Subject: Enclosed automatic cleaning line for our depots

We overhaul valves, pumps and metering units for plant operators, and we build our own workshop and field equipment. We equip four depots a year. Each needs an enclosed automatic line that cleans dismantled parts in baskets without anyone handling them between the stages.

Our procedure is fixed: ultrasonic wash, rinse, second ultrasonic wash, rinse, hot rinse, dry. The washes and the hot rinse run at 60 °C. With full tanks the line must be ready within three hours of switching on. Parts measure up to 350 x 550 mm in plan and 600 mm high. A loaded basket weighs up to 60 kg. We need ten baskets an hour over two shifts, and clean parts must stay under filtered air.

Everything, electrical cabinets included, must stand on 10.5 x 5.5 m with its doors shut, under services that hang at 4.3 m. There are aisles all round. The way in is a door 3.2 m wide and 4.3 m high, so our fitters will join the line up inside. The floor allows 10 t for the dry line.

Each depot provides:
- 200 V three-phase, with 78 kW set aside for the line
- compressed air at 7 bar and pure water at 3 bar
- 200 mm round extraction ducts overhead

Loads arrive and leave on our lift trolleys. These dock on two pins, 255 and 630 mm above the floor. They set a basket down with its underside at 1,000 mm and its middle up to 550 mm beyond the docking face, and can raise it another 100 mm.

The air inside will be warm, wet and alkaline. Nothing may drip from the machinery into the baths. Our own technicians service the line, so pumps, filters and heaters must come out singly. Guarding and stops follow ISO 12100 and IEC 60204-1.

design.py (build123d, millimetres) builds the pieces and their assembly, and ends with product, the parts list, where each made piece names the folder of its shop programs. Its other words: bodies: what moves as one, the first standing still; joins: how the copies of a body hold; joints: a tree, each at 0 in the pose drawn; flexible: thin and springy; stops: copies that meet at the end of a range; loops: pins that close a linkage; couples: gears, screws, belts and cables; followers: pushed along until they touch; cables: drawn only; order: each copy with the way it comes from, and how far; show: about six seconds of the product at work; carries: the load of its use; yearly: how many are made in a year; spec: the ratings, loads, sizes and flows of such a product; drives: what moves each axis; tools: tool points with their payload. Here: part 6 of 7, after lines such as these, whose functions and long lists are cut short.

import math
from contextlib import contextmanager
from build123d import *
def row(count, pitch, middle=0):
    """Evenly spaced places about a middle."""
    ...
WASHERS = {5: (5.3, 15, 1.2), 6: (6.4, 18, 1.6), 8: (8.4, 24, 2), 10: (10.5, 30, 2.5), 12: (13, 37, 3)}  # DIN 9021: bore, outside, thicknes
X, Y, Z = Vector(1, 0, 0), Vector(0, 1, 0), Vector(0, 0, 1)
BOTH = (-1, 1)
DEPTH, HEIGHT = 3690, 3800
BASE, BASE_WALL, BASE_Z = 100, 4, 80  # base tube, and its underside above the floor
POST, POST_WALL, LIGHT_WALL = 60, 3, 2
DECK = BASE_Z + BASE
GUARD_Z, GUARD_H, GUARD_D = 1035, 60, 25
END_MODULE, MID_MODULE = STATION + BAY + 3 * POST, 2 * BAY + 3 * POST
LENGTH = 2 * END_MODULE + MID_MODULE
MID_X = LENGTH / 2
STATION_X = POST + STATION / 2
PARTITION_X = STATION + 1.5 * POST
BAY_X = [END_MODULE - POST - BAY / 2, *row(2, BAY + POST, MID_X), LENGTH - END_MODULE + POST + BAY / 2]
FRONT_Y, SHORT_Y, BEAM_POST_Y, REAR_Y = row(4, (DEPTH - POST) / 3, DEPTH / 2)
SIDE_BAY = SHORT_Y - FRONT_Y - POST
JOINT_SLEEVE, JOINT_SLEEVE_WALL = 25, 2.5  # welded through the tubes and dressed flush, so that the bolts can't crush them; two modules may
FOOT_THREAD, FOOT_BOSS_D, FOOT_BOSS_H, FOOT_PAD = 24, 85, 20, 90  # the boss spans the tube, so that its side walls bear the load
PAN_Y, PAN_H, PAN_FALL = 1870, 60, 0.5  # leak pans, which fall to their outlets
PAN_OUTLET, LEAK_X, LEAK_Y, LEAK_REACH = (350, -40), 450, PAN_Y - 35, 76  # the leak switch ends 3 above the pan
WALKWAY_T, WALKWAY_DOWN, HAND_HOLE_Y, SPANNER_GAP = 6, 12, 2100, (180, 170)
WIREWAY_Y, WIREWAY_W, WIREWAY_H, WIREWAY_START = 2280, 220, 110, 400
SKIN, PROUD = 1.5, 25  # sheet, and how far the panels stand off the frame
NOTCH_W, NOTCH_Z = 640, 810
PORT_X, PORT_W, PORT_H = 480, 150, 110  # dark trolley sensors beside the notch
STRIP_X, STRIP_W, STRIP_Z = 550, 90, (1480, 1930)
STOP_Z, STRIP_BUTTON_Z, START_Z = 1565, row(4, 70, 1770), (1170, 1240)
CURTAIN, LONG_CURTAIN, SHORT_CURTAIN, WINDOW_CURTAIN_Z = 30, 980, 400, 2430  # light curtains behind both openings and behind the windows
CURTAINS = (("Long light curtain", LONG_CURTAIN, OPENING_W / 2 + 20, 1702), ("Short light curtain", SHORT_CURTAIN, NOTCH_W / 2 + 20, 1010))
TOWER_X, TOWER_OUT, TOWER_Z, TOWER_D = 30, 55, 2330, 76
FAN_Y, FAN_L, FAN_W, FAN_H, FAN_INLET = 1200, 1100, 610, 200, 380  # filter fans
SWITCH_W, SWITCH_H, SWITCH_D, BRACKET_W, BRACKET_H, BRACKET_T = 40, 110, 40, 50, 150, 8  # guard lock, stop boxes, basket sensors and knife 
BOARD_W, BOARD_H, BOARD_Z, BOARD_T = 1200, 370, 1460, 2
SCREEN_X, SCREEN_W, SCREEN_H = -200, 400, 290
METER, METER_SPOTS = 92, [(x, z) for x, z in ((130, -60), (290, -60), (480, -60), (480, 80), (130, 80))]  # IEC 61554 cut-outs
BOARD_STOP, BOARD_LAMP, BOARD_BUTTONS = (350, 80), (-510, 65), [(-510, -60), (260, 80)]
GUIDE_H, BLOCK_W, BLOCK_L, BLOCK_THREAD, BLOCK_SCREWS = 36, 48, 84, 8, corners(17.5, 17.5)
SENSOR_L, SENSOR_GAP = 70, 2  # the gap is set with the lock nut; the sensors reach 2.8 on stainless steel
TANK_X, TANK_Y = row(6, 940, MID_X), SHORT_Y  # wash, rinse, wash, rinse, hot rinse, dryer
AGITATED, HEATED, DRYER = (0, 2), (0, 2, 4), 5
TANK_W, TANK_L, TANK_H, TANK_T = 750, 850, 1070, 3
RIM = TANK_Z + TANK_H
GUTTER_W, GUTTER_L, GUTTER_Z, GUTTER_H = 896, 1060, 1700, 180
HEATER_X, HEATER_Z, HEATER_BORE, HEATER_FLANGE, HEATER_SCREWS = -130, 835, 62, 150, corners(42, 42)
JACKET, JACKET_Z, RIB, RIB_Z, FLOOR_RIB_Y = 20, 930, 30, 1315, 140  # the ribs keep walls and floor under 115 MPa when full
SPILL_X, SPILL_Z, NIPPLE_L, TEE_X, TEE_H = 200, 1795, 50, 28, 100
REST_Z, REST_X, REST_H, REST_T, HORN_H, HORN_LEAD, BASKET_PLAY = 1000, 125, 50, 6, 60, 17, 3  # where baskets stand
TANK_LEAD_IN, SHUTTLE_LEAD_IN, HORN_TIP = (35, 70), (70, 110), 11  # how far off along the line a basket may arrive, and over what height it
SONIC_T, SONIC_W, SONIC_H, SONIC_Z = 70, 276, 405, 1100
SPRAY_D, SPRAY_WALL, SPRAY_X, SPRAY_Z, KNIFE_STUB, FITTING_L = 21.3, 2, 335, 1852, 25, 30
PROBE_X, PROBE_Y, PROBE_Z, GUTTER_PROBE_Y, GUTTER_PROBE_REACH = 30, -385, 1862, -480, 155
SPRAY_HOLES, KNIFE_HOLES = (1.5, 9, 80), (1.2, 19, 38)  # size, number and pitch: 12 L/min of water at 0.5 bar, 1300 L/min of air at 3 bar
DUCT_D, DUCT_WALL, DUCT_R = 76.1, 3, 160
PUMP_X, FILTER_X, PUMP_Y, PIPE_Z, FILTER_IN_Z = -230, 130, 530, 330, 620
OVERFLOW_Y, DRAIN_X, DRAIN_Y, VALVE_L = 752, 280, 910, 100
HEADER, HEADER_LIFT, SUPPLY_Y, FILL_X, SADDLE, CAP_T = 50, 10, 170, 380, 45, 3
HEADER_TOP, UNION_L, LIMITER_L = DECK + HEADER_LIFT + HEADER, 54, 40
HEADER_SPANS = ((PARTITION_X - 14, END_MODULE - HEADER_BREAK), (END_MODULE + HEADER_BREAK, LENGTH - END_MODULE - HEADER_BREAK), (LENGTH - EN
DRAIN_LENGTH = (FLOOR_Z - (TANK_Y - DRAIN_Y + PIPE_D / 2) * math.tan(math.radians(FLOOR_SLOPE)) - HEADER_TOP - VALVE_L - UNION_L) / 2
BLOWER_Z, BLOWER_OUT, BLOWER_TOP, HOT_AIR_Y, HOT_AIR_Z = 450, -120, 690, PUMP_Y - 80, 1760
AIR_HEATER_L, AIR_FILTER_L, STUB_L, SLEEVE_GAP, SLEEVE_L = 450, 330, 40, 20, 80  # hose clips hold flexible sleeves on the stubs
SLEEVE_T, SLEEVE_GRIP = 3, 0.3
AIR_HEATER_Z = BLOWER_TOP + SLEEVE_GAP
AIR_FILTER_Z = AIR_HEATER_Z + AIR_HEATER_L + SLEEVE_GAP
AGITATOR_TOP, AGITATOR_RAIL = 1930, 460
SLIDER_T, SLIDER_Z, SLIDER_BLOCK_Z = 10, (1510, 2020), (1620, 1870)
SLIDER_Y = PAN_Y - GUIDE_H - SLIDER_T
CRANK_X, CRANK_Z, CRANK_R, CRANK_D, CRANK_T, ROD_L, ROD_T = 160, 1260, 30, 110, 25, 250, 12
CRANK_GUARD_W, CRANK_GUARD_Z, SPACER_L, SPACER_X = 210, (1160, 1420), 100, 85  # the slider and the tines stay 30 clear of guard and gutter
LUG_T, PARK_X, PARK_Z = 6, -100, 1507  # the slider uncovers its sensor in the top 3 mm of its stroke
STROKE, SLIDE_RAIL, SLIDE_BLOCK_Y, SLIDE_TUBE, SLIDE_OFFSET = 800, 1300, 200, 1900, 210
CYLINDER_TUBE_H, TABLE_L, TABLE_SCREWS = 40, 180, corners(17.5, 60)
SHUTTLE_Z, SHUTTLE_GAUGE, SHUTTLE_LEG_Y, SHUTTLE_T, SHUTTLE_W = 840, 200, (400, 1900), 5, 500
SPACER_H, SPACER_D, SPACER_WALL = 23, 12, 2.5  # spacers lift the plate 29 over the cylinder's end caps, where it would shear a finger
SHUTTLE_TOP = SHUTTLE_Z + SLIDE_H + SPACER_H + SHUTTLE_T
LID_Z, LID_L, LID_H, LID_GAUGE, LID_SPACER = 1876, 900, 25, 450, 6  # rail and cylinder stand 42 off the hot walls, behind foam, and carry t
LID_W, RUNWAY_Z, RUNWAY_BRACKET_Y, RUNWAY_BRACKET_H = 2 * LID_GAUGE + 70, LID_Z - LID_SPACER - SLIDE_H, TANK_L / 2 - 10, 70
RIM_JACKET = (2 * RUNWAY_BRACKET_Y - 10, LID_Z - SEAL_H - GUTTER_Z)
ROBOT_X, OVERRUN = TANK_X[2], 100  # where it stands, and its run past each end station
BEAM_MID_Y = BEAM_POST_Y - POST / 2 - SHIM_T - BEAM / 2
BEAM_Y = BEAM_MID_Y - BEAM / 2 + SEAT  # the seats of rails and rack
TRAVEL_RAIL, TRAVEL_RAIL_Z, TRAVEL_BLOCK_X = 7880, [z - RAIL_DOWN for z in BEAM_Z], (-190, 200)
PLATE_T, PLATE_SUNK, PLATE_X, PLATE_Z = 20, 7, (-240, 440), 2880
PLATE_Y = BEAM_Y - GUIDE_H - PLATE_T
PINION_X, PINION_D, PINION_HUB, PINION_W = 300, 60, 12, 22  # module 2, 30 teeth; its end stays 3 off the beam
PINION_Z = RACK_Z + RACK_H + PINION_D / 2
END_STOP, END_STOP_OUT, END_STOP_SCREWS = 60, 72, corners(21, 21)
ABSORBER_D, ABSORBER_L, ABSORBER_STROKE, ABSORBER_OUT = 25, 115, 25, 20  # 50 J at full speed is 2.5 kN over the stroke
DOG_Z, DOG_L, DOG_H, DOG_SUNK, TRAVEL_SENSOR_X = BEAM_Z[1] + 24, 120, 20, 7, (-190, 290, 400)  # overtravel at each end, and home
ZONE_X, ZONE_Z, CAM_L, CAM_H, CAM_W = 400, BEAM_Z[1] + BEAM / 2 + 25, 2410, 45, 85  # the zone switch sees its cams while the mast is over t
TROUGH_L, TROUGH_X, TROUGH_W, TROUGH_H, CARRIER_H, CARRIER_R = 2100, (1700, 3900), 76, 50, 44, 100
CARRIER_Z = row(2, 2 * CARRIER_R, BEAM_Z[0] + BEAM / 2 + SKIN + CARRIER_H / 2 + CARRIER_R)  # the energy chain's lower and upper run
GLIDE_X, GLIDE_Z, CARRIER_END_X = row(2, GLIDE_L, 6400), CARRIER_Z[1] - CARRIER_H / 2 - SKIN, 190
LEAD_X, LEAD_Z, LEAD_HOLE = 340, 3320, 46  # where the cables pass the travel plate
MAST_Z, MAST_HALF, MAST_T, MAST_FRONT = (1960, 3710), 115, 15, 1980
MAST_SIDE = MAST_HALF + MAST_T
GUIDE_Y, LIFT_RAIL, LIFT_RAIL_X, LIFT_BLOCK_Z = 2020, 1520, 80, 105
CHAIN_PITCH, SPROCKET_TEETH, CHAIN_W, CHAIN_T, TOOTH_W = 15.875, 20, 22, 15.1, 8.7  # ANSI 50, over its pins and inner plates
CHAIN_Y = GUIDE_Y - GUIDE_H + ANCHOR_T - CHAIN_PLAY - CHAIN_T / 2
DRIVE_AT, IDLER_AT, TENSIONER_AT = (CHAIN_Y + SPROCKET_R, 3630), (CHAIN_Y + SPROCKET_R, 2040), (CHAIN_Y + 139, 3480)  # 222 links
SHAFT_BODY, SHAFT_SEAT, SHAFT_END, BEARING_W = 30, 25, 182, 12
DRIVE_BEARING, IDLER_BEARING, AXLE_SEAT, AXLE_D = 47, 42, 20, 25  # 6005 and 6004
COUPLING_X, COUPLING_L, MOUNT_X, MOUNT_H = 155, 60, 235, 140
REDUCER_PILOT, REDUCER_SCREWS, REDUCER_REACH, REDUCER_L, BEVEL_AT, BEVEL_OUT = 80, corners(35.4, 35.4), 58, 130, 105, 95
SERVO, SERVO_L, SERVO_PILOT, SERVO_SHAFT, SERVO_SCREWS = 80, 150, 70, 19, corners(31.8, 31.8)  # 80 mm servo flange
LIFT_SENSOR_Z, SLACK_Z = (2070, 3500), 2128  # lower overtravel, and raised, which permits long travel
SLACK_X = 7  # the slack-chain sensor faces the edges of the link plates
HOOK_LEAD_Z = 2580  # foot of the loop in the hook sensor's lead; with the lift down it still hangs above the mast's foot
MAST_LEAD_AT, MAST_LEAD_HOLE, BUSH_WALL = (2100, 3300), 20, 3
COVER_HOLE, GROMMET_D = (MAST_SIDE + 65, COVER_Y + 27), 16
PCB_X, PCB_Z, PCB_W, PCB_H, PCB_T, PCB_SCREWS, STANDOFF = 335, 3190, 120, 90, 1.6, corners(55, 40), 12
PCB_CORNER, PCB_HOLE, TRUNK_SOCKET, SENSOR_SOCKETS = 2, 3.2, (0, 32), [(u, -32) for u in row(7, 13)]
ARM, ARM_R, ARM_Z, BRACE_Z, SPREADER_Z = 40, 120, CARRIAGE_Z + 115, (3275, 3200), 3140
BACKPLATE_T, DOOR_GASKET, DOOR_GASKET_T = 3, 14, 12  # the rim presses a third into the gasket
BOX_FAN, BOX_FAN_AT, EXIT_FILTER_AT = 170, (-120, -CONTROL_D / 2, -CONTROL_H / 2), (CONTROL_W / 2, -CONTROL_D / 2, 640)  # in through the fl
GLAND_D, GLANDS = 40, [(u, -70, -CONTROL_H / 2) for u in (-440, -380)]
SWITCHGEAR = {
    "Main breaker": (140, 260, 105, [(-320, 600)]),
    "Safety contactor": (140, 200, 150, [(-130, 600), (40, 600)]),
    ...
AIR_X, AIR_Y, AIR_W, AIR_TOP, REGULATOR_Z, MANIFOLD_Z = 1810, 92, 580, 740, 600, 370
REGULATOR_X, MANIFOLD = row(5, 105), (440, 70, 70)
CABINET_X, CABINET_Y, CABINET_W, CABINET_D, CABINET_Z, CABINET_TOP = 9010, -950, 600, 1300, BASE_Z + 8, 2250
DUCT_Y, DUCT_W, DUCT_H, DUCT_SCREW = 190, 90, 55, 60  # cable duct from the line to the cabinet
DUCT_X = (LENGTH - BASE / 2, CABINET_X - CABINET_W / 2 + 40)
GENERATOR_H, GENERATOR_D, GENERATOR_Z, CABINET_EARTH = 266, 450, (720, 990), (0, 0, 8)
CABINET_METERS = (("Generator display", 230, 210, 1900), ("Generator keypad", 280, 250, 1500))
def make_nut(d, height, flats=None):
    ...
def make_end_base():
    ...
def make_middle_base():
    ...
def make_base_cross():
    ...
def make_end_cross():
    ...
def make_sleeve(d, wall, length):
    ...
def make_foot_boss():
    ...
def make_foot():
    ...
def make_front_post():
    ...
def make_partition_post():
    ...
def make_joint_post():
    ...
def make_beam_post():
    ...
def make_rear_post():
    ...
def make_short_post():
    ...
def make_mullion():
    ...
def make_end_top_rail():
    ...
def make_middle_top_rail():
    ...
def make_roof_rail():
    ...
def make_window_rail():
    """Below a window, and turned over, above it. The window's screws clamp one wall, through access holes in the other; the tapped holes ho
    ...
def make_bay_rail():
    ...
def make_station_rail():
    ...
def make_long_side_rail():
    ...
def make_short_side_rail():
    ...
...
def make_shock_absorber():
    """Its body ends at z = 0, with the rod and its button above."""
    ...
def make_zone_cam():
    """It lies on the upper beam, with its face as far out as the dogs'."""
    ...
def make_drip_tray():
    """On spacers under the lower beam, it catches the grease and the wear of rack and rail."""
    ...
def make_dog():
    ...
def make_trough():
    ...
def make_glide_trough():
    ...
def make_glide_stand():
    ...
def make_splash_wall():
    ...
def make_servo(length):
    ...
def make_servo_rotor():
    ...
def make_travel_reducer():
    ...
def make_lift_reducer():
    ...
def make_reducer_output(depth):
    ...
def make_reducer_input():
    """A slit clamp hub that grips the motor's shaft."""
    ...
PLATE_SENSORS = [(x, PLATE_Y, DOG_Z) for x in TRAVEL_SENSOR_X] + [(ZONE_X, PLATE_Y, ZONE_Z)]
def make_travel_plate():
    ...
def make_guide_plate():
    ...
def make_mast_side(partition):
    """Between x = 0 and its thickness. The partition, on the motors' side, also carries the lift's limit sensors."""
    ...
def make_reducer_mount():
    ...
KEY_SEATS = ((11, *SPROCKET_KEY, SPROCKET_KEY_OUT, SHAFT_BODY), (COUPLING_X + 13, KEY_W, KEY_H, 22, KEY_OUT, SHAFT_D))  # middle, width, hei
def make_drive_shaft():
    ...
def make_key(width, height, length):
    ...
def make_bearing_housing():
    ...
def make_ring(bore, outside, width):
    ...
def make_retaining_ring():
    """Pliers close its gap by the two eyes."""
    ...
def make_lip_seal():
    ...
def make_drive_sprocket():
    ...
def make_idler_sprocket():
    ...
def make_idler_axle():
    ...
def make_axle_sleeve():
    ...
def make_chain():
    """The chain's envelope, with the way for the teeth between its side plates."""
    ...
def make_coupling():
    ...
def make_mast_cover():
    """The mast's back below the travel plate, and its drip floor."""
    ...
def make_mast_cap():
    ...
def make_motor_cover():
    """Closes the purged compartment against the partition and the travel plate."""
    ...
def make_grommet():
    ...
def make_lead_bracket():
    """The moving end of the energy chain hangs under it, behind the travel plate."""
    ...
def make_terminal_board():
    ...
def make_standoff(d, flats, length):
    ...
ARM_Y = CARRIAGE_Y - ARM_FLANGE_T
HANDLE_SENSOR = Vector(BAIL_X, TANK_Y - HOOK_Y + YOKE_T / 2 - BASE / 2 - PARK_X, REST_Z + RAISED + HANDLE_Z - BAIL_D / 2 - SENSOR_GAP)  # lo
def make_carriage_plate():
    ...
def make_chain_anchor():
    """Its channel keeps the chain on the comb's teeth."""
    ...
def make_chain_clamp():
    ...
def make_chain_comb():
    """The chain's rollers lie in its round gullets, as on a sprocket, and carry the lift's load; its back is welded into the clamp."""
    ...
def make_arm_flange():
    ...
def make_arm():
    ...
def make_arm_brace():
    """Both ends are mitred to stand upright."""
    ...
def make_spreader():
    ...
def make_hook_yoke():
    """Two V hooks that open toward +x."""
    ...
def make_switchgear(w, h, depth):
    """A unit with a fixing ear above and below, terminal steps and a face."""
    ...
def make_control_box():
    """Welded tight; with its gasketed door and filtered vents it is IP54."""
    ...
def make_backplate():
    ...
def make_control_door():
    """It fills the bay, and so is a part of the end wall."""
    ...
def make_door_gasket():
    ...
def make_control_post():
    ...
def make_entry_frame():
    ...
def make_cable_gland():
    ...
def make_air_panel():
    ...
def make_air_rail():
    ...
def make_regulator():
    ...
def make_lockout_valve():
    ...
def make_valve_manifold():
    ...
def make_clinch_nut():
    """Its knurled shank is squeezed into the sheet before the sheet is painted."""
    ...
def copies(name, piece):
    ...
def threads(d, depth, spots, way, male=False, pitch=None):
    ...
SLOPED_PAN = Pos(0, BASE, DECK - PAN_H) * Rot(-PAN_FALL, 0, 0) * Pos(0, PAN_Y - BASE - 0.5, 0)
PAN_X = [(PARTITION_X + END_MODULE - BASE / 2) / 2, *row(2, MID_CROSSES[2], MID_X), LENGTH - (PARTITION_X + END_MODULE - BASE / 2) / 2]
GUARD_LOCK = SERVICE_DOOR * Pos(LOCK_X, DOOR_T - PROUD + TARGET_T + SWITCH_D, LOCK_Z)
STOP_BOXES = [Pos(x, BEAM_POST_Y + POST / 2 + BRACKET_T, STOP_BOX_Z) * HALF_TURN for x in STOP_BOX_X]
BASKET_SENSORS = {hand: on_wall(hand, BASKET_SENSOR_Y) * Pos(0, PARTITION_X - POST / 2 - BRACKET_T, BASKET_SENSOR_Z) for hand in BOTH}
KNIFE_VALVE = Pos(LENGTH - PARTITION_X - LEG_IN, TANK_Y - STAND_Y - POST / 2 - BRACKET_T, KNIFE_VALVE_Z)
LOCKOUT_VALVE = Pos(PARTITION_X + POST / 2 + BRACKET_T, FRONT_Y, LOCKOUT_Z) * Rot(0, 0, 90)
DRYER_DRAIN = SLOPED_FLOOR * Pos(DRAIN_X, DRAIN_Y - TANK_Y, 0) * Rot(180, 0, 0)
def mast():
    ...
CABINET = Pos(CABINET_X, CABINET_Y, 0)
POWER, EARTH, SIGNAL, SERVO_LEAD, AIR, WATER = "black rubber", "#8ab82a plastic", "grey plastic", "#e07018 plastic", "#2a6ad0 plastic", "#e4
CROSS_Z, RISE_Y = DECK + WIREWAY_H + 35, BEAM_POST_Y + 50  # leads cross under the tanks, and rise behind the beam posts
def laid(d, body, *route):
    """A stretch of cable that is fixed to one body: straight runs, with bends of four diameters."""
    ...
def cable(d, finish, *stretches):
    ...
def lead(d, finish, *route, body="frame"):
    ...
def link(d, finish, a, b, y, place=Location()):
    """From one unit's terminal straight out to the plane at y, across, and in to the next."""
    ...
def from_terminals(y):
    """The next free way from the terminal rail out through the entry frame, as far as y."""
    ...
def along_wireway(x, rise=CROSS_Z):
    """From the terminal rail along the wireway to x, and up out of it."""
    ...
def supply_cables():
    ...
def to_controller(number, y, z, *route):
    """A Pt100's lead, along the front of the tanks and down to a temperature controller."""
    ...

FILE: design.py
def station_cables():
    top, front = PROBE_Z + 66, TANK_Y - GUTTER_L / 2 - 30
    for number, x in enumerate(TANK_X):
        z = (BLOWER_Z if number == DRYER else PIPE_Z) + 70
        u, y = x + (100 if number == DRYER else -110), 340
        lead(9, POWER, *along_wireway(u), (u, y, CROSS_Z), (u, y, z), (x + PUMP_X + 40, y, z))
        if number == DRYER:
            side, z = x + BLOWER_OUT + 45, AIR_FILTER_Z + 170
            lead(18, POWER, *along_wireway(u + 30, CROSS_Z + 60), (u + 30, y + 5, CROSS_Z + 60), (u + 30, y + 5, AIR_HEATER_Z + 170), (side, y + 5, AIR_HEATER_Z + 170))
            lead(5, SIGNAL, *along_wireway(u + 60), (u + 60, y - 20, CROSS_Z), (u + 60, y - 20, z), (side, y - 20, z))
            for n, y in enumerate((y - 30, y - 15)):
                to_controller(len(HEATED) + n, y, top + 60, (side - 45, y, z + 60), (side - 45, y, top + 60))
            break
        for u, y in ((x - PROBE_X, PROBE_Y), (x, GUTTER_PROBE_Y)):
            lead(5, SIGNAL, *along_wireway(u - 120), (u - 120, front, CROSS_Z), (u - 120, front, 550), (u + 20, front, 650), (u + 20, front, top + 40), (u, TANK_Y + y, top + 40), (u, TANK_Y + y, top))
        if number in HEATED:
            lead(18, POWER, *along_wireway(x + HEATER_X, CROSS_Z + 60), (x + HEATER_X, 735, CROSS_Z + 60), (x + HEATER_X, 735, HEATER_Z - 44))
            u, y = x + PROBE_X, front - 10 * number
            to_controller(HEATED.index(number), y, top + 60, (u, TANK_Y + PROBE_Y, top), (u, TANK_Y + PROBE_Y, top + 60), (u, y, top + 60))
        if number in AGITATED:
            u, z = x + CRANK_X + 110, CRANK_Z + 85
            lead(10, POWER, *along_wireway(u, z), (u, PAN_Y + 225, z), (x + CRANK_X + 40, PAN_Y + 225, z))
            lead(5, SIGNAL, *along_wireway(x + PARK_X, PARK_Z), (x + PARK_X, SLIDER_Y + SLIDER_T + SENSOR_GAP + SENSOR_L, PARK_Z))


# each cylinder's x, the middle of its stroke and its seat
SLIDES = [(STATION_X - SHUTTLE_GAUGE, TANK_Y - STROKE / 2, SHUTTLE_Z + CYLINDER_TUBE_H), (LENGTH - STATION_X - SHUTTLE_GAUGE, TANK_Y - STROKE / 2, SHUTTLE_Z + CYLINDER_TUBE_H),
          (TANK_X[DRYER] + LID_GAUGE, TANK_Y + STROKE / 2, RUNWAY_Z + CYLINDER_TUBE_H)]


def interlock_cables():
    """The cylinders' reed switches, the basket sensors, the leak switches, the guard lock and the stop boxes."""
    for (x, middle, seat), rise in zip(SLIDES, (330, 330, -40)):
        front, rear = [Vector(x + 24, y, seat + 12) for y in row(2, STROKE, middle)]
        lead(5, SIGNAL, *along_wireway(x + rise), (x + rise, rear.Y, CROSS_Z), (x + 42, rear.Y, CROSS_Z), rear + X * 18, rear)
        lead(4, SIGNAL, rear, rear + X * 14, front + X * 14, front)
    for place, rise in [(BASKET_SENSORS[1], 0), (BASKET_SENSORS[-1], 0), (GUARD_LOCK, -WIREWAY_START - 50), *zip(STOP_BOXES, (80, -80))]:
        end = (place * Pos(0, -SWITCH_D / 2, -SWITCH_H / 2)).position
        lead(6, SIGNAL, *along_wireway(end.X + rise), (end.X + rise, end.Y, CROSS_Z), *[(end.X, end.Y, CROSS_Z)] * bool(rise), end)
    leaks = [Vector(x + LEAK_X, LEAK_Y, DECK + LUG_T + 60) for x in PAN_X]
    lead(5, SIGNAL, *along_wireway(leaks[0].X), (leaks[0].X, LEAK_Y, CROSS_Z), leaks[0])
    for a, b in zip(leaks, leaks[1:]):
        lead(5, SIGNAL, a, a + Z * 40, b + Z * 40, b)


def generator_cables():
    """Twelve screened transducer leads, the cabinet's supply, and a cable to each rack that lets it run."""
    def to_cabinet(y, z, lane, end_x, end_z):
        x, duct_y, duct_z = LENGTH - 160 - 12 * lane, DUCT_Y + row(5, 16)[lane % 5], BASE_Z - DUCT_H + 12 + 12 * (lane // 5)
        up = DUCT_X[1] + 130 - 20 * (lane // 5)
        return [(x, y, z), (x, duct_y, DECK + 40), (x, duct_y, duct_z), (up, duct_y, duct_z), (up, duct_y, end_z), (end_x, CABINET_Y + 650, end_z), (end_x, CABINET_Y + GENERATOR_D, end_z)]

    lanes = [(rack, tank, s, y) for rack, tank in enumerate(AGITATED) for s in BOTH for y in row(3, SONIC_W + 2, TANK_Y)]
    for n, (rack, tank, s, y) in enumerate(lanes):
        x, over, drop = TANK_X[tank] + s * (TANK_W / 2 - 25), RIM + 95 - 10 * (n % 3), PAN_Y - 40 - 12 * (n % 3)
        way_y, way_z = row(12, 16, WIREWAY_Y)[n], DECK + WIREWAY_H - 12
        lead(8, POWER, (x, y, RIM + 30), (x, y, over), (x, drop, over), (x, drop, CROSS_Z + 50), (x, way_y, CROSS_Z + 50), (x, way_y, way_z), *to_cabinet(way_y, way_z, n, row(6, 71, CABINET_X)[n % 6], GENERATOR_Z[rack]))
    for lane, (d, finish, end_x, end_z) in enumerate([(14, POWER, CABINET_X, GENERATOR_Z[0] - 80), *[(6, SIGNAL, CABINET_X - 150, z + 80) for z in GENERATOR_Z]], len(lanes)):
        *route, (_, y, z), _ = along_wireway(LENGTH)
        lead(d, finish, *route, *to_cabinet(y, z, lane, end_x, end_z))
    lead(6, EARTH, *[(CABINET * Pos(spot)).position for spot in ((-100, GENERATOR_D, GENERATOR_Z[0] - 80), (-100, CABINET_D / 2, GENERATOR_Z[0] - 80), (0, CABINET_D / 2, 300), (0, CABINET_D / 2, CABINET_Z + 3))])
    link(10, POWER, (100, GENERATOR_D, GENERATOR_Z[0] + 80), (100, GENERATOR_D, GENERATOR_Z[1] - 80), 520, CABINET)
    for _, _, _, z in CABINET_METERS:
        link(6, SIGNAL, (0, GENERATOR_D, GENERATOR_Z[1] + 80), (-60, 50, z), 520, CABINET)

def front_cables():
    """Fans, instrument panel, and the buttons, trolley sensors, light curtains and tower of each station."""
    fans, z = [STATION_X, *BAY_X, LENGTH - STATION_X], HEIGHT - 110
    route = from_terminals(RISE_Y)
    lead(9, POWER, *route, (90, RISE_Y, 700), (90, RISE_Y, z), (90, FAN_Y, z), (fans[0] - FAN_L / 2, FAN_Y, z))
    for a, b in zip(fans, fans[1:]):
        lead(9, POWER, (a + FAN_L / 2, FAN_Y, z), (b - FAN_L / 2, FAN_Y, z))
    x, face = BAY_X[2], -BOARD_T - PROUD
    screen = (x + SCREEN_X, face + SKIN + 60, BOARD_Z)
    lead(12, SIGNAL, *along_wireway(screen[0] - 40), (screen[0] - 40, 240, CROSS_Z), (screen[0], 240, BOARD_Z), screen)
    for (u, v), back in [(spot, SKIN + 70) for spot in METER_SPOTS] + [(spot, 42) for spot in (BOARD_STOP, BOARD_LAMP, *BOARD_BUTTONS)]:
        link(5, SIGNAL, screen, (x + u, face + back, BOARD_Z + v), 85)
    for hand in BOTH:
        middle = MID_X - hand * (MID_X - STATION_X)
        x, tower = middle + hand * STRIP_X, middle + hand * (TOWER_X - STATION_X)
        near, far = [(middle + s * hand * PORT_X, 45 + SKIN - PROUD, GUARD_Z) for s in (1, -1)]
        lead(10, SIGNAL, *along_wireway(near[0]), (near[0], 80, CROSS_Z), (near[0], 80, GUARD_Z), near)
        lead(5, SIGNAL, near, (near[0], 60, GUARD_Z), (near[0], 60, NOTCH_Z - 60), (far[0], 60, NOTCH_Z - 60), (far[0], 60, GUARD_Z), far)
        chain = [near] + [(x, 42 - PROUD - SKIN * (z not in START_Z), z) for z in (*START_Z, STOP_Z, *STRIP_BUTTON_Z)]
        for a, b in zip(chain, chain[1:]):
            link(5, SIGNAL, a, b, 50)
        for s, start in ((hand, near), (-hand, far)):
            for _, h, u, z in CURTAINS:
                link(5, SIGNAL, start, (middle + s * u, SKIN - PROUD + CURTAIN, z - h / 2 + 30), 50)
        u, z = MID_X - hand * (MID_X - PARTITION_X), WINDOW_CURTAIN_Z - LONG_CURTAIN / 2 + 30
        lead(5, SIGNAL, chain[-1], (x, 130, chain[-1][2]), (x, 130, z), (u, 130, z), (u, POST + CURTAIN, z))
        lead(5, SIGNAL, chain[-1], (x, 80, chain[-1][2]), (x, 80, TOWER_Z), (tower + hand * 60, 80, TOWER_Z), (tower + hand * 60, -6, TOWER_Z), (tower, -6, TOWER_Z), (tower, -PROUD, TOWER_Z))


def regulator_port(number, side):
    """The inlet (-1) or the outlet (1) of one of the regulators, and the bend beside it."""
    return [Vector(AIR_X + REGULATOR_X[number] + side * reach, AIR_Y - BACKPLATE_T - 30, REGULATOR_Z) for reach in (28, 42)]


def air_and_water():
    """Behind the lockout valve, the first regulator feeds the other four side by side: purge, air knives, the valves' pilots and the slides."""
    y, under = AIR_Y - BACKPLATE_T - 15, MANIFOLD_Z - MANIFOLD[1] / 2
    end = AIR_X - MANIFOLD[0] / 2
    lead(10, SIGNAL, *along_wireway(end - 110), (end - 110, 200, CROSS_Z), (end - 110, y, MANIFOLD_Z - 20), (end, y, MANIFOLD_Z - 20))
    first, _ = regulator_port(0, -1)
    x, side, z = BAY_X[0] - 130, end - 160, CROSS_Z + 120
    feed, out = [(LOCKOUT_VALVE * Pos(0, -SWITCH_D / 2, s * SWITCH_H / 2)).position for s in BOTH]
    below = feed - Z * 80
    lead(16, AIR, (x, DEPTH + 300, 8), (x, HAND_HOLE_Y, 8), (x, HAND_HOLE_Y, z), (side, HAND_HOLE_Y, z), (side, 400, z), below + Y * 150, below, feed)
    lead(16, AIR, out, (out.X, out.Y, REGULATOR_Z), first - X * 30, first)
    source = regulator_port(0, 1)
    for number, d in enumerate((6, 16, 8, 10), 1):
        inlet, bend = regulator_port(number, -1)
        lead(d, AIR, *source, source[1] + Z * 115, bend + Z * 115, bend, inlet)
    for number, d, s, drop in ((3, 8, -1, 165), (4, 10, 1, 150)):
        outlet, bend = regulator_port(number, 1)
        port = Vector(AIR_X + s * MANIFOLD[0] / 2, y, MANIFOLD_Z + 15)
        lead(d, AIR, outlet, bend, bend - Z * drop, (port.X + s * 60, y, REGULATOR_Z - drop), port + X * s * 60, port)
    ports, low = iter(row(20, 21, AIR_X)), HEADER_TOP + 15

    def pilot(x, *route):
        port = next(ports)
        lead(4, AIR, (port, y, under), (port, y, low), (x, y, low), *route)

    for x in TANK_X[:DRYER]:
        fill, z = x + FILL_X, HEADER_TOP + DRAIN_LENGTH + VALVE_L / 2
        for s in BOTH:
            u = fill + s * TEE_X
            lead(22, WATER, (u, SUPPLY_Y, HEADER_TOP + VALVE_L + LIMITER_L + TEE_H), (u, SUPPLY_Y, SPRAY_Z), (x + s * SPRAY_X, SUPPLY_Y + 200, SPRAY_Z), (x + s * SPRAY_X, TANK_Y - GUTTER_L / 2 - NIPPLE_L, SPRAY_Z))
        pilot(fill + 160, (fill + 160, SUPPLY_Y, low + 35), (fill + 125, SUPPLY_Y, low + 35))
        pilot(x + 250, (x + 250, DRAIN_Y + 170, low), (x + DRAIN_X, DRAIN_Y + 170, z), (x + DRAIN_X, DRAIN_Y + 125, z))
        pilot(x + 265, (x + 265, PUMP_Y + 150, low), (x + 265, PUMP_Y + 150, PIPE_Z + 165), (x + FILTER_X, PUMP_Y + 150, PIPE_Z + 165), (x + FILTER_X, PUMP_Y + 150, PIPE_Z + 125))
    valve = KNIFE_VALVE.position - Y * SWITCH_D / 2
    pilot(valve.X - 75, (valve.X - 75, valve.Y, low), valve - X * 75, valve - X * SWITCH_W / 2)
    outlet, bend = regulator_port(2, 1)
    lead(16, AIR, outlet, bend, bend - Z * 145, (bend.X + 330, bend.Y, REGULATOR_Z - 145), (bend.X + 330, 100, low + 20), (valve.X - 40, 100, low + 20), (valve.X - 40, valve.Y, low + 20), (valve.X, valve.Y, low + 100), valve - Z * SWITCH_H / 2)
    for s in BOTH:
        x, top = TANK_X[DRYER] + s * SPRAY_X, valve + Z * SWITCH_H / 2 + X * s * 10
        lead(12, AIR, top, top + Z * 60, (top.X - 60, 680, 660 + s * 10), (x, 680, 660 + s * 10), (x, 680, RIM), (x, TANK_Y - TANK_L / 2 - KNIFE_STUB - FITTING_L, RIM))
    reach = (STROKE + TABLE_L) / 2 + 20
    for (x, middle, seat), side, run in zip(SLIDES, (-1, -1, 1), (-80, -80, 15)):
        port, z = next(ports), seat + 25
        for v in row(2, 2 * reach, middle):
            lead(6, AIR, (port, y, under), (port, y, low), (x + run, y, low), (x + run, v, low), (x + side * 55, v, low + 300), (x + side * 55, v, z), (x + side * 26, v, z))

    def to_plant(d, *route):
        x = route[-1][0]
        lead(d, WATER, *route, (x, HAND_HOLE_Y, d / 2), (x, DEPTH + 300, d / 2))

    x, z, out = HEADER_SPANS[-1][1] + CAP_T + 55, HEADER_TOP - HEADER / 2, BAY_X[3]
    to_plant(32, (x, SUPPLY_Y, z), (x + 200, SUPPLY_Y, z), (x + 470, SUPPLY_Y + 40, 600), (x + 470, 1500, 600), (out + 40, HAND_HOLE_Y, 600))
    to_plant(32, (x, DRAIN_Y, z), (out + 110, DRAIN_Y, z), (out + 110, HAND_HOLE_Y, z + 40))
    drip = (Pos(TANK_X[DRYER], TANK_Y, 0) * DRYER_DRAIN * Pos(0, 0, NIPPLE_L)).position
    to_plant(22, drip, (drip.X, drip.Y, 520), (drip.X, 1500, 480), (out - 60, HAND_HOLE_Y, 440))
    for x in PAN_X:
        tail = (Pos(x, 0, 0) * SLOPED_PAN * Pos(*PAN_OUTLET) * Pos(0, 70, -45)).position
        lead(22, WATER, tail, tail + Y * 120, (tail.X, tail.Y + 400, 11), (tail.X, DEPTH + 300, 11))


def robot_cables():
    """Six cables and the purge tube run in an energy chain, which lies in the troughs and rolls up to the mast, and pass the travel plate."""
    def board(u, v):
        return ROBOT_X + PCB_X + u, PLATE_Y - STANDOFF - PCB_T - 7, PCB_Z + v

    def mast(*points):
        return [(ROBOT_X + x, y, z) for x, y, z in points]

    travel_y, plug_z = PLATE_Y - REDUCER_L, PINION_Z + SERVO / 2 + 16
    lift_x, plug_y, lift_z = MOUNT_X + MAST_T + BEVEL_AT, DRIVE_AT[0] + SERVO / 2 + 16, DRIVE_AT[1] - BEVEL_OUT
    ends = [(9, SERVO_LEAD, mast((PINION_X, travel_y - 35, plug_z + 90), (PINION_X, travel_y - 35, plug_z))), (7, "#2c8a4a plastic", mast((PINION_X, travel_y - 138, plug_z + 90), (PINION_X, travel_y - 138, plug_z))),
            (9, SERVO_LEAD, mast((lift_x, plug_y + 70, lift_z - 35), (lift_x, plug_y, lift_z - 35))), (7, "#2c8a4a plastic", mast((lift_x, plug_y + 55, lift_z - 138), (lift_x, plug_y, lift_z - 138))),
            (8, SIGNAL, [Vector(board(*TRUNK_SOCKET)) - Y * 70, board(*TRUNK_SOCKET)]), (5, SIGNAL, mast((ZONE_X, PLATE_Y - 80, ZONE_Z), (ZONE_X, BEAM_Y - DOG_H - SENSOR_GAP - SENSOR_L, ZONE_Z))),
            (6, AIR, mast((LEAD_X, PLATE_Y - 80, LEAD_Z - 60)))]
    (floor, shelf), bend = CARRIER_Z, 2345

    def loop(y):
        return [["frame", [bend - CARRIER_R, y, floor + CARRIER_R], list(Z)], ["frame", [bend, y, shelf], list(X)]]

    y = BEAM_MID_Y
    cable(CARRIER_H, "black plastic", laid(CARRIER_H, "frame", (TROUGH_X[1] + TROUGH_L / 2, y, floor), (bend, y, floor)), loop(y), [["mast", [ROBOT_X + CARRIER_END_X + 15, y, shelf], list(X)]])
    for n, ((d, finish, end), hole) in enumerate(zip(ends, PolarLocations(14, len(ends)))):
        y, z, turn = row(len(ends), 9, BEAM_MID_Y)[n], floor + 10 * n, TROUGH_X[1] + TROUGH_L / 2 + 60 + 10 * n
        x, v = LEAD_X + hole.position.X, LEAD_Z + hole.position.Y
        if finish == AIR:
            outlet, beside = regulator_port(1, 1)
            start = [outlet, beside, beside - Z * 150, (PARTITION_X + 100, beside.Y, REGULATOR_Z - 150), (PARTITION_X + 100, RISE_Y, 500), (PARTITION_X - 100, RISE_Y, 500), (PARTITION_X - 100, RISE_Y, z)]
        else:
            start = from_terminals(RISE_Y)
            start.append((start[-1][0], RISE_Y, z))
        cable(d, finish, laid(d, "frame", *start, (turn, RISE_Y, z), (turn, y, floor), (bend, y, floor)), loop(y),
              laid(d, "mast", *mast((CARRIER_END_X - 25, y, shelf), (CARRIER_END_X + 70, y, shelf), (x, y, v), (x, PLATE_Y + PLATE_T + 6, v), (x, PLATE_Y - 80, v)), *end))

    inside, side_y, side_z = MAST_SIDE + 50, *MAST_LEAD_AT
    reach = SENSOR_GAP + SENSOR_L
    plug, lift_plug, slack_plug = BEAM_Y - DOG_H - reach, LIFT_RAIL_X + BLOCK_W / 2 + reach, CHAIN_Y + CHAIN_T / 2 + reach
    routes = [mast((TRAVEL_SENSOR_X[0], plug, DOG_Z), (TRAVEL_SENSOR_X[0], side_y - 10, DOG_Z), (TRAVEL_SENSOR_X[0], side_y, side_z + 3), (inside, side_y, side_z + 3)),
              *[mast((x, plug, DOG_Z), (x, plug - 30, DOG_Z)) for x in TRAVEL_SENSOR_X[1:]],
              mast((SLACK_X, slack_plug, SLACK_Z), (SLACK_X, slack_plug + 15, SLACK_Z), (60, slack_plug + 15, SLACK_Z), (60, side_y, side_z - 400), (60, side_y, side_z - 3), (inside, side_y, side_z - 3)),
              mast((lift_plug, CHAIN_Y, LIFT_SENSOR_Z[0]), (COVER_HOLE[0] + 3, CHAIN_Y, LIFT_SENSOR_Z[0]), (COVER_HOLE[0] + 3, CHAIN_Y, PCB_Z - 60)),
              mast((lift_plug, CHAIN_Y, LIFT_SENSOR_Z[1]), (lift_plug + 40, CHAIN_Y, LIFT_SENSOR_Z[1]), (lift_plug + 40, CHAIN_Y, PCB_Z + 60))]
    sockets = [board(*socket) for socket in SENSOR_SOCKETS]
    for route, socket in zip(routes, sockets):
        lead(4, SIGNAL, *route, Vector(socket) - Y * 50, socket, body="mast")
    y, z, x, start = HANDLE_SENSOR.Y, SPREADER_Z + 46, COVER_HOLE[0] - 3, HANDLE_SENSOR - Z * SENSOR_L
    hang, low = ARM_Y - 40, HOOK_LEAD_Z
    cable(4, SIGNAL, laid(4, "carriage", *mast(start, start - Z * 20, start - Z * 20 - X * 60, (start.X - 60, y, SPREADER_Z - 30), (30, y, SPREADER_Z - 30), (30, y, z + 40), (30, TANK_Y, z + 40), (30, hang, z + 110), (x, hang, z + 110), (x, hang, z + 40))),
          laid(4, "mast", *mast((x, hang, low + 40), (x, hang, low), (x, CHAIN_Y, low), (x, CHAIN_Y, PCB_Z - 60)), Vector(sockets[-1]) - Y * 50, sockets[-1]))


supply_cables()
station_cables()
interlock_cables()
generator_cables()
front_cables()
air_and_water()
robot_cables()

TOWER = "signal tower, three tiers, 24 V 6 W, on a wall bracket"
HINGE = "weld-on lift-off hinge 20 x 100 with a 90 degree stop"
LATCH = "quarter-turn latch M22, IP65, with a square key and detents"
LOCK = "magnetic guard lock, two channels, 500 N, with escape release, 24 V 8 W"
BUTTON_THREAD = threads(22, 18, [(0, 0, 0)], -Z, male=True, pitch=1.5)
GUIDE = "stainless linear guide size 25, rail and sealed ball blocks"
GEARMOTOR = "gear motor with brake, 200 V 400 W, 60:1, 30 rpm"
CYLINDER = "guided rodless air cylinder 25 x 800 with a floating table, cushioned, two throttles that meter the air in and out, two reed switches, 6 bar"
SENSOR_THREAD = threads(12, 58, [(0, 0, 0)], Z, male=True, pitch=1)
PROBE_THREAD = threads(12, 12, [(0, 0, 0)], -Z, male=True)
RACK = "rack and pinion set, module 2, 30 teeth, black-chromed against rust, in butted lengths"
TRAVEL_SERVO = "AC servo motor 200 V 750 W, absolute encoder, 24 V spring brake for emergency stops"
LIFT_SERVO = "AC servo motor 200 V 750 W, absolute encoder, 24 V spring brake"
TRAVEL_REDUCER = "planetary reducer 15:1, frame 90, clamp hub"
LIFT_REDUCER = "right-angle planetary reducer 50:1, frame 90, clamp hub"
TAPPED = {"Sensor lug": threads(12, LUG_T, [(PARK_X, 0, 0)], Y, pitch=1), "Travel plate": threads(12, PLATE_T, PLATE_SENSORS, Y, pitch=1),
          "Guide plate": threads(12, MAST_T, [(SLACK_X, GUIDE_Y, SLACK_Z)], Y, pitch=1), "Mast partition": threads(12, MAST_T, [(0, CHAIN_Y, z) for z in LIFT_SENSOR_Z], X, pitch=1),
          "End stop": threads(ABSORBER_D, END_STOP, [(END_STOP / 2, 0, GUIDE_H + PLATE_T / 2)], -X, pitch=1.5), "Foot boss": threads(FOOT_THREAD, FOOT_BOSS_H, [(0, 0, 0)], Z)}
SCREW_STANDARD = {"Cap screw": "ISO4762", "Button screw": "ISO7380", "Sunk screw": "ISO10642", "Set screw": "ISO4026", "Bolt": "ISO4017"}

if __name__ == "__main__":
    assembly = Compound(children=[
        *copies("Middle base", make_middle_base()),  # Middle base
        *copies("Base cross", make_base_cross()),  # Base cross
        *copies("Foot boss", make_foot_boss()),  # Foot boss
        *copies("Leak pan", make_leak_pan()),  # Leak pan
        *copies("Drain elbow", make_drain_elbow()),  # Drain elbow
        *copies("Bay bar", make_bay_bar()),  # Bay bar
        *copies("Leak switch", make_probe(LEAK_REACH)),  # Leak switch
        *copies("Walkway", make_walkway()),  # Walkway
        *copies("Agitator post", make_agitator_post()),  # Agitator post
        *copies("Gearmotor plate", make_gearmotor_plate()),  # Gearmotor plate
        *copies("Sensor lug", make_sensor_lug()),  # Sensor lug
        *copies("Middle wireway", make_wireway(MID_MODULE / 2)),  # Middle wireway
        *copies("Middle skid rail", make_skid_rail(True)),  # Middle skid rail
        *copies("Stand leg", make_stand_leg()),  # Stand leg
        *copies("Middle stand rail", make_stand_rail(True)),  # Middle stand rail
        *copies("Joint post", make_joint_post()),  # Joint post
        *copies("Front post", make_front_post()),  # Front post
        *copies("Beam post", make_beam_post()),  # Beam post
        *copies("Post sleeve", make_sleeve(JOINT_SLEEVE, JOINT_SLEEVE_WALL, POST)),  # Post sleeve
        *copies("Base sleeve", make_sleeve(JOINT_SLEEVE, JOINT_SLEEVE_WALL, BASE)),  # Base sleeve
        *copies("Rear post", make_rear_post()),  # Rear post
        *copies("Window rail", make_window_rail()),  # Window rail
        *copies("Bay rail", make_bay_rail()),  # Bay rail
        *copies("Guard rail", make_guard_rail()),  # Guard rail
        *copies("Pane lug", make_pane_lug()),  # Pane lug
        *copies("Switch bracket", make_switch_bracket()),  # Switch bracket
        *copies("Plenum", make_plenum()),  # Plenum
        *copies("Plenum lid", make_plenum_lid()),  # Plenum lid
        *copies("Damper", make_damper()),  # Damper
        *copies("Lip duct", make_lip_duct()),  # Lip duct
        *copies("Riser", make_riser()),  # Riser
        *copies("Middle top rail", make_middle_top_rail()),  # Middle top rail
        *copies("Roof rail", make_roof_rail()),  # Roof rail
        *copies("Foot nut", make_nut(FOOT_THREAD, 12)),  # Foot nut
        *copies("Foot", make_foot()),  # Foot
        *copies("End base", make_end_base()),  # End base
        *copies("End cross", make_end_cross()),  # End cross
        *copies("End wireway", make_wireway(END_MODULE - WIREWAY_START)),  # End wireway
        *copies("End skid rail", make_skid_rail(False)),  # End skid rail
        *copies("End stand rail", make_stand_rail(False)),  # End stand rail
        *copies("Air panel", make_air_panel()),  # Air panel
        *copies("Station bar", make_station_bar()),  # Station bar
        *copies("Control post", make_control_post()),  # Control post
        *copies("Table leg", make_table_leg()),  # Table leg
        *copies("Rail tube", make_rail_tube()),  # Rail tube
        *copies("Cylinder tube", make_cylinder_tube()),  # Cylinder tube
        *copies("Partition post", make_partition_post()),  # Partition post
        *copies("Station rail", make_station_rail()),  # Station rail
        *copies("Short post", make_short_post()),  # Short post
        *copies("Long side rail", make_long_side_rail()),  # Long side rail
        *copies("Partition rail", make_partition_rail()),  # Partition rail
        *copies("Short side rail", make_short_side_rail()),  # Short side rail
        *copies("Front partition", make_partition(-SIDE_BAY / 2, 80)),  # Front partition
        *copies("Rear partition", make_partition(WIREWAY_Y - (SHORT_Y + BEAM_POST_Y) / 2, WIREWAY_W + 10)),  # Rear partition
        *copies("End top rail", make_end_top_rail()),  # End top rail
        *copies("Mullion", make_mullion()),  # Mullion
        *copies("Air rail", make_air_rail()),  # Air rail
        *copies("Nut M12", make_nut(12, 10.8)),  # Nut M12
        *copies("Washer M12", make_ring(*WASHERS[12])),  # Washer M12
        *copies("Supply header", make_header(1, FILL_X)),  # Supply header
        *copies("Load supply header", make_header(0, FILL_X)),  # Load supply header
        *copies("Unload supply header", make_header(2, FILL_X)),  # Unload supply header
        *copies("Blind cap", make_header_cap(0)),  # Blind cap
        *copies("Port cap", make_header_cap(25)),  # Port cap
        *copies("Hose tail", make_hose_tail()),  # Hose tail
        *copies("Union", make_union()),  # Union
        *copies("Saddle", make_saddle()),  # Saddle
        *copies("Drain header", make_header(1, DRAIN_X, SPILL_X)),  # Drain header
        *copies("Load drain header", make_header(0, DRAIN_X, SPILL_X)),  # Load drain header
        *copies("Unload drain header", make_header(2, DRAIN_X, SPILL_X)),  # Unload drain header
        *copies("Overflow pipe", make_pipe(SPILL_PATH)),  # Overflow pipe
        *copies("Drain pipe", make_drain_pipe()),  # Drain pipe
        *copies("Valve", make_valve()),  # Valve
        *copies("Skid", make_skid()),  # Skid
        *copies("Pump", make_pump()),  # Pump
        *copies("Filter", make_filter()),  # Filter
        *copies("Return pipe", make_pipe(RETURN_PATH)),  # Return pipe
        *copies("Suction pipe", make_pipe(SUCTION_PATH)),  # Suction pipe
        *copies("Delivery pipe", make_pipe(DELIVERY_PATH)),  # Delivery pipe
        *copies("Hose tee", make_hose_tee()),  # Hose tee
        *copies("Flow limiter", make_flow_limiter()),  # Flow limiter
        *copies("Blower", make_blower()),  # Blower
        *copies("Return air duct", make_air_duct(RETURN_AIR_PATH, 5)),  # Return air duct
        *copies("Air heater", make_air_heater()),  # Air heater
        *copies("Duct sleeve", make_sleeve(DUCT_D + 2 * (SLEEVE_T - SLEEVE_GRIP), SLEEVE_T, SLEEVE_L)),  # Duct sleeve
        *copies("Heater foot", make_heater_foot()),  # Heater foot
        *copies("Heater post", make_heater_post()),  # Heater post
        *copies("Hot air filter", make_air_filter()),  # Hot air filter
        *copies("Agitator rail", make_rail(AGITATOR_RAIL)),  # Agitator rail
        *copies("Guide block", make_guide_block()),  # Guide block
        *copies("Proximity sensor", make_sensor()),  # Proximity sensor
        *copies("Sensor nut", make_nut(12, 6)),  # Sensor nut
        *copies("Slider", make_slider()),  # Slider
        *copies("Gearmotor", make_gearmotor()),  # Gearmotor
        *copies("Gearmotor shaft", make_gearmotor_shaft()),  # Gearmotor shaft
        *copies("Crank", make_crank()),  # Crank
        *copies("Connecting rod", make_connecting_rod()),  # Connecting rod
        *copies("Rod bush", make_rod_bush()),  # Rod bush
        *copies("Shoulder screw", make_shoulder_screw()),  # Shoulder screw
        *copies("Thin nut M12", make_nut(12, 6)),  # Thin nut M12
        *copies("Guard spacer", make_standoff(6, 10, SPACER_L)),  # Guard spacer
        *copies("Crank guard", make_crank_guard()),  # Crank guard
        *copies("Tank front", make_tank_front()),  # Tank front
        *copies("Tank rear", make_tank_rear()),  # Tank rear
        *copies("Tank floor", make_tank_floor()),  # Tank floor
        *copies("Tank foot", make_tank_foot()),  # Tank foot
        *copies("Cross rib", make_rib(TANK_W)),  # Cross rib
        *copies("Side rib", make_rib(TANK_L)),  # Side rib
        *copies("Baffle", make_baffle(100, 60, 40)),  # Baffle
        *copies("Ledge", make_ledge()),  # Ledge
        *copies("Heater flange", make_heater_flange()),  # Heater flange
        *copies("Gutter", make_gutter()),  # Gutter
        *copies("Spill stub", make_drain_pipe(SPILL_Z - GUTTER_Z)),  # Spill stub
        *copies("Hose nipple", make_hose_nipple()),  # Hose nipple
        *copies("Flow plate", make_flow_plate()),  # Flow plate
        *copies("Probe bracket", make_probe_bracket()),  # Probe bracket
        *copies("Heater gasket", make_heater_gasket()),  # Heater gasket
        *copies("Heater", make_heater()),  # Heater
        *copies("Basket rest", make_basket_rest()),  # Basket rest
        *copies("Spray bar", make_spray_bar(GUTTER_L - 4, *SPRAY_HOLES)),  # Spray bar
        *copies("Rest hanger", make_rest_hanger()),  # Rest hanger
        *copies("Rest tie", make_rest_tie()),  # Rest tie
        *copies("Seat bar", make_seat_bar()),  # Seat bar
        *copies("Basket guide", make_basket_guide(REST_Z - REST_H, *TANK_LEAD_IN)),  # Basket guide
        *copies("Blank flange", make_blank_flange()),  # Blank flange
        *copies("Dryer front", make_dryer_front()),  # Dryer front
        *copies("Dryer rear", make_dryer_rear()),  # Dryer rear
        *copies("Dryer floor", make_dryer_floor()),  # Dryer floor
        *copies("Drip hood", make_baffle(160, 160, 90)),  # Drip hood
        *copies("Knife socket", make_knife_socket()),  # Knife socket
        *copies("Air knife", make_spray_bar(TANK_L + KNIFE_STUB, *KNIFE_HOLES)),  # Air knife
        *copies("Air fitting", make_air_fitting()),  # Air fitting
        *copies("Runway bracket", make_runway_bracket()),  # Runway bracket
        *copies("Rim jacket", make_jacket(*RIM_JACKET)),  # Rim jacket
        *copies("Lid seal", make_lid_seal()),  # Lid seal
        *copies("Hot air duct", make_air_duct(HOT_AIR_PATH)),  # Hot air duct
        *copies("Vent pipe", make_vent_pipe()),  # Vent pipe
        *copies("Knife valve", make_switchgear(SWITCH_W, SWITCH_H, SWITCH_D)),  # Knife valve
        *copies("Slide rail", make_rail(SLIDE_RAIL)),  # Slide rail
        *copies("Rodless cylinder", make_rodless_cylinder()),  # Rodless cylinder
        *copies("Cylinder table", make_cylinder_table()),  # Cylinder table
        *copies("Dryer lid", make_dryer_lid()),  # Dryer lid
        *copies("Lid spacer", make_ring(6.4, 16, LID_SPACER)),  # Lid spacer
        *copies("Side jacket", make_jacket(2 * WALL_Y)),  # Side jacket

        *copies("Front jacket", make_jacket(2 * (WALL_X + JACKET))),  # Front jacket
        *copies("Level probe", make_probe(150)),  # Level probe
        *copies("Gutter probe", make_probe(GUTTER_PROBE_REACH)),  # Gutter probe
        *copies("Temperature probe", make_probe(400)),  # Temperature probe
        *copies("Transducer", make_transducer()),  # Transducer
        *copies("Tine", make_tine()),  # Tine
        *copies("Basket tray", make_basket_tray()),  # Basket tray
        *copies("Basket bar", make_basket_bar()),  # Basket bar
        *copies("Basket bail", make_basket_bail()),  # Basket bail
        *copies("Basket ring", make_basket_ring()),  # Basket ring
        *copies("Shuttle plate", make_shuttle_plate()),  # Shuttle plate
        *copies("Spacer", make_sleeve(SPACER_D, SPACER_WALL, SPACER_H)),  # Spacer
        *copies("Shuttle cradle", make_shuttle_cradle()),  # Shuttle cradle
        *copies("Shuttle guide", make_basket_guide(SHUTTLE_TOP, *SHUTTLE_LEAD_IN)),  # Shuttle guide
        *copies("Basket sensor", make_switchgear(SWITCH_W, SWITCH_H, SWITCH_D)),  # Basket sensor
        *copies("Lockout valve", make_lockout_valve()),  # Lockout valve
        *copies("Regulator", make_regulator()),  # Regulator
        *copies("Valve manifold", make_valve_manifold()),  # Valve manifold
        *copies("Lower load beam", make_beam(0, 0)),  # Lower load beam
        *copies("Lower middle beam", make_beam(1, 0)),  # Lower middle beam
        *copies("Lower unload beam", make_beam(2, 0)),  # Lower unload beam
        *copies("Washer M10", make_ring(*WASHERS[10])),  # Washer M10
        *copies("Upper load beam", make_beam(0, 1)),  # Upper load beam
        *copies("Upper middle beam", make_beam(1, 1)),  # Upper middle beam
        *copies("Upper unload beam", make_beam(2, 1)),  # Upper unload beam
        *copies("Beam shim", make_beam_shim()),  # Beam shim
        *copies("Travel rail", make_rail(TRAVEL_RAIL)),  # Travel rail
        *copies("Rack", make_rack()),  # Rack
        *copies("Dog", make_dog()),  # Dog
        *copies("Trough", make_trough()),  # Trough
        *copies("Glide trough", make_glide_trough()),  # Glide trough
        *copies("Glide stand", make_glide_stand()),  # Glide stand
        *copies("Zone cam", make_zone_cam()),  # Zone cam
        *copies("Drip tray", make_drip_tray()),  # Drip tray
        *copies("Splash wall", make_splash_wall()),  # Splash wall
        *copies("End stop", make_end_stop()),  # End stop
        *copies("Shock absorber", make_shock_absorber()),  # Shock absorber
        *copies("Absorber nut", make_nut(ABSORBER_D, 8, 32)),  # Absorber nut
        *copies("Stop block", make_stop_block()),  # Stop block
        *copies("Buffer", make_buffer()),  # Buffer
        *copies("Guide plate", make_guide_plate()),  # Guide plate
        *copies("Lift rail", make_rail(LIFT_RAIL)),  # Lift rail
        *copies("Drive shaft", make_drive_shaft()),  # Drive shaft
        *copies("Sprocket key", make_key(*KEY_SEATS[0][1:4])),  # Sprocket key
        *copies("Drive sprocket", make_drive_sprocket()),  # Drive sprocket
        *copies("Shaft bearing inner", make_ring(SHAFT_SEAT, 32, BEARING_W)),  # Shaft bearing inner
        *copies("Shaft bearing outer", make_ring(32.1, DRIVE_BEARING, BEARING_W)),  # Shaft bearing outer
        *copies("Idler sprocket", make_idler_sprocket()),  # Idler sprocket
        *copies("Idler bearing inner", make_ring(AXLE_SEAT, 27, BEARING_W)),  # Idler bearing inner
        *copies("Idler bearing outer", make_ring(27.1, IDLER_BEARING, BEARING_W)),  # Idler bearing outer
        *copies("Retaining ring", make_retaining_ring()),  # Retaining ring
        *copies("Idler axle", make_idler_axle()),  # Idler axle
        *copies("Axle sleeve", make_axle_sleeve()),  # Axle sleeve
        *copies("Mast side", make_mast_side(False)),  # Mast side
        *copies("Mast bush", make_ring(MAST_LEAD_HOLE - 2 * BUSH_WALL, MAST_LEAD_HOLE, MAST_T)),  # Mast bush
        *copies("Bearing housing", make_bearing_housing()),  # Bearing housing
        *copies("Mast partition", make_mast_side(True)),  # Mast partition
        *copies("Lip seal", make_lip_seal()),  # Lip seal
        *copies("Chain clamp", make_chain_clamp()),  # Chain clamp
        *copies("Chain comb", make_chain_comb()),  # Chain comb
        *copies("Chain", make_chain()),  # Chain
        *copies("Coupling key", make_key(*KEY_SEATS[1][1:4])),  # Coupling key
        *copies("Coupling", make_coupling()),  # Coupling
        *copies("Reducer mount", make_reducer_mount()),  # Reducer mount
        *copies("Lift output", make_reducer_output(BEVEL_AT + 19)),  # Lift output
        *copies("Lift input", make_reducer_input()),  # Lift input
        *copies("Lift reducer", make_lift_reducer()),  # Lift reducer
        *copies("Lift servo", make_servo(SERVO_L)),  # Lift servo
        *copies("Lift rotor", make_servo_rotor()),  # Lift rotor
        *copies("Travel plate", make_travel_plate()),  # Travel plate
        *copies("Travel output", make_reducer_output(REDUCER_L - 77)),  # Travel output
        *copies("Travel input", make_reducer_input()),  # Travel input
        *copies("Travel reducer", make_travel_reducer()),  # Travel reducer
        *copies("Travel servo", make_servo(SERVO_L)),  # Travel servo
        *copies("Travel rotor", make_servo_rotor()),  # Travel rotor
        *copies("Pinion", make_pinion()),  # Pinion
        *copies("Zone switch", make_sensor()),  # Zone switch
        *copies("Lead bush", make_ring(LEAD_HOLE - 2 * BUSH_WALL, LEAD_HOLE, PLATE_T)),  # Lead bush
        *copies("Lead bracket", make_lead_bracket()),  # Lead bracket
        *copies("Standoff", make_standoff(3, 5.5, STANDOFF)),  # Standoff
        *copies("Terminal board", make_terminal_board()),  # Terminal board
        *copies("Mast cover", make_mast_cover()),  # Mast cover
        *copies("Mast cap", make_mast_cap()),  # Mast cap
        *copies("Motor cover", make_motor_cover()),  # Motor cover
        *copies("Grommet", make_grommet()),  # Grommet
        *copies("Chain anchor", make_chain_anchor()),  # Chain anchor
        *copies("Carriage plate", make_carriage_plate()),  # Carriage plate
        *copies("Arm flange", make_arm_flange()),  # Arm flange
        *copies("Arm", make_arm()),  # Arm
        *copies("Arm brace", make_arm_brace()),  # Arm brace
        *copies("Spreader", make_spreader()),  # Spreader
        *copies("Hook yoke", make_hook_yoke()),  # Hook yoke
        *copies("Control box", make_control_box()),  # Control box
        *copies("Clinch nut", make_clinch_nut()),  # Clinch nut
        *copies("Cable gland", make_cable_gland()),  # Cable gland
        *copies("Gland nut", make_nut(GLAND_D, 6, 50)),  # Gland nut
        *copies("Entry frame", make_entry_frame()),  # Entry frame
        *copies("Backplate", make_backplate()),  # Backplate
        *copies("Main breaker", make_switchgear(*SWITCHGEAR["Main breaker"][:3])),  # Main breaker
        *copies("Safety contactor", make_switchgear(*SWITCHGEAR["Safety contactor"][:3])),  # Safety contactor
        *copies("Safety relay", make_switchgear(*SWITCHGEAR["Safety relay"][:3])),  # Safety relay
        *copies("Power supply", make_switchgear(*SWITCHGEAR["Power supply"][:3])),  # Power supply
        *copies("Auxiliary breakers", make_switchgear(*SWITCHGEAR["Auxiliary breakers"][:3])),  # Auxiliary breakers
        *copies("Circuit protectors", make_switchgear(*SWITCHGEAR["Circuit protectors"][:3])),  # Circuit protectors
        *copies("Branch breakers", make_switchgear(*SWITCHGEAR["Branch breakers"][:3])),  # Branch breakers
        *copies("PLC", make_switchgear(*SWITCHGEAR["PLC"][:3])),  # PLC
        *copies("Servo drive", make_switchgear(*SWITCHGEAR["Servo drive"][:3])),  # Servo drive
        *copies("Braking resistor", make_switchgear(*SWITCHGEAR["Braking resistor"][:3])),  # Braking resistor
        *copies("Inverter", make_switchgear(*SWITCHGEAR["Inverter"][:3])),  # Inverter
        *copies("Heater relay", make_switchgear(*SWITCHGEAR["Heater relay"][:3])),  # Heater relay
        *copies("Terminal rail", make_switchgear(*SWITCHGEAR["Terminal rail"][:3])),  # Terminal rail
        *copies("Control door", make_control_door()),  # Control door
        *copies("Hinge pin", make_hinge_pin()),  # Hinge pin
        *copies("Hinge knuckle", make_hinge_knuckle()),  # Hinge knuckle
        *copies("Door gasket", make_door_gasket()),  # Door gasket
        *copies("Latch body", make_latch_body()),  # Latch body
        *copies("Latch spindle", make_latch_spindle()),  # Latch spindle
        *copies("Latch cam", make_latch_cam()),  # Latch cam
        *copies("Exit filter", make_instrument(BOX_FAN, BOX_FAN, 20)),  # Exit filter
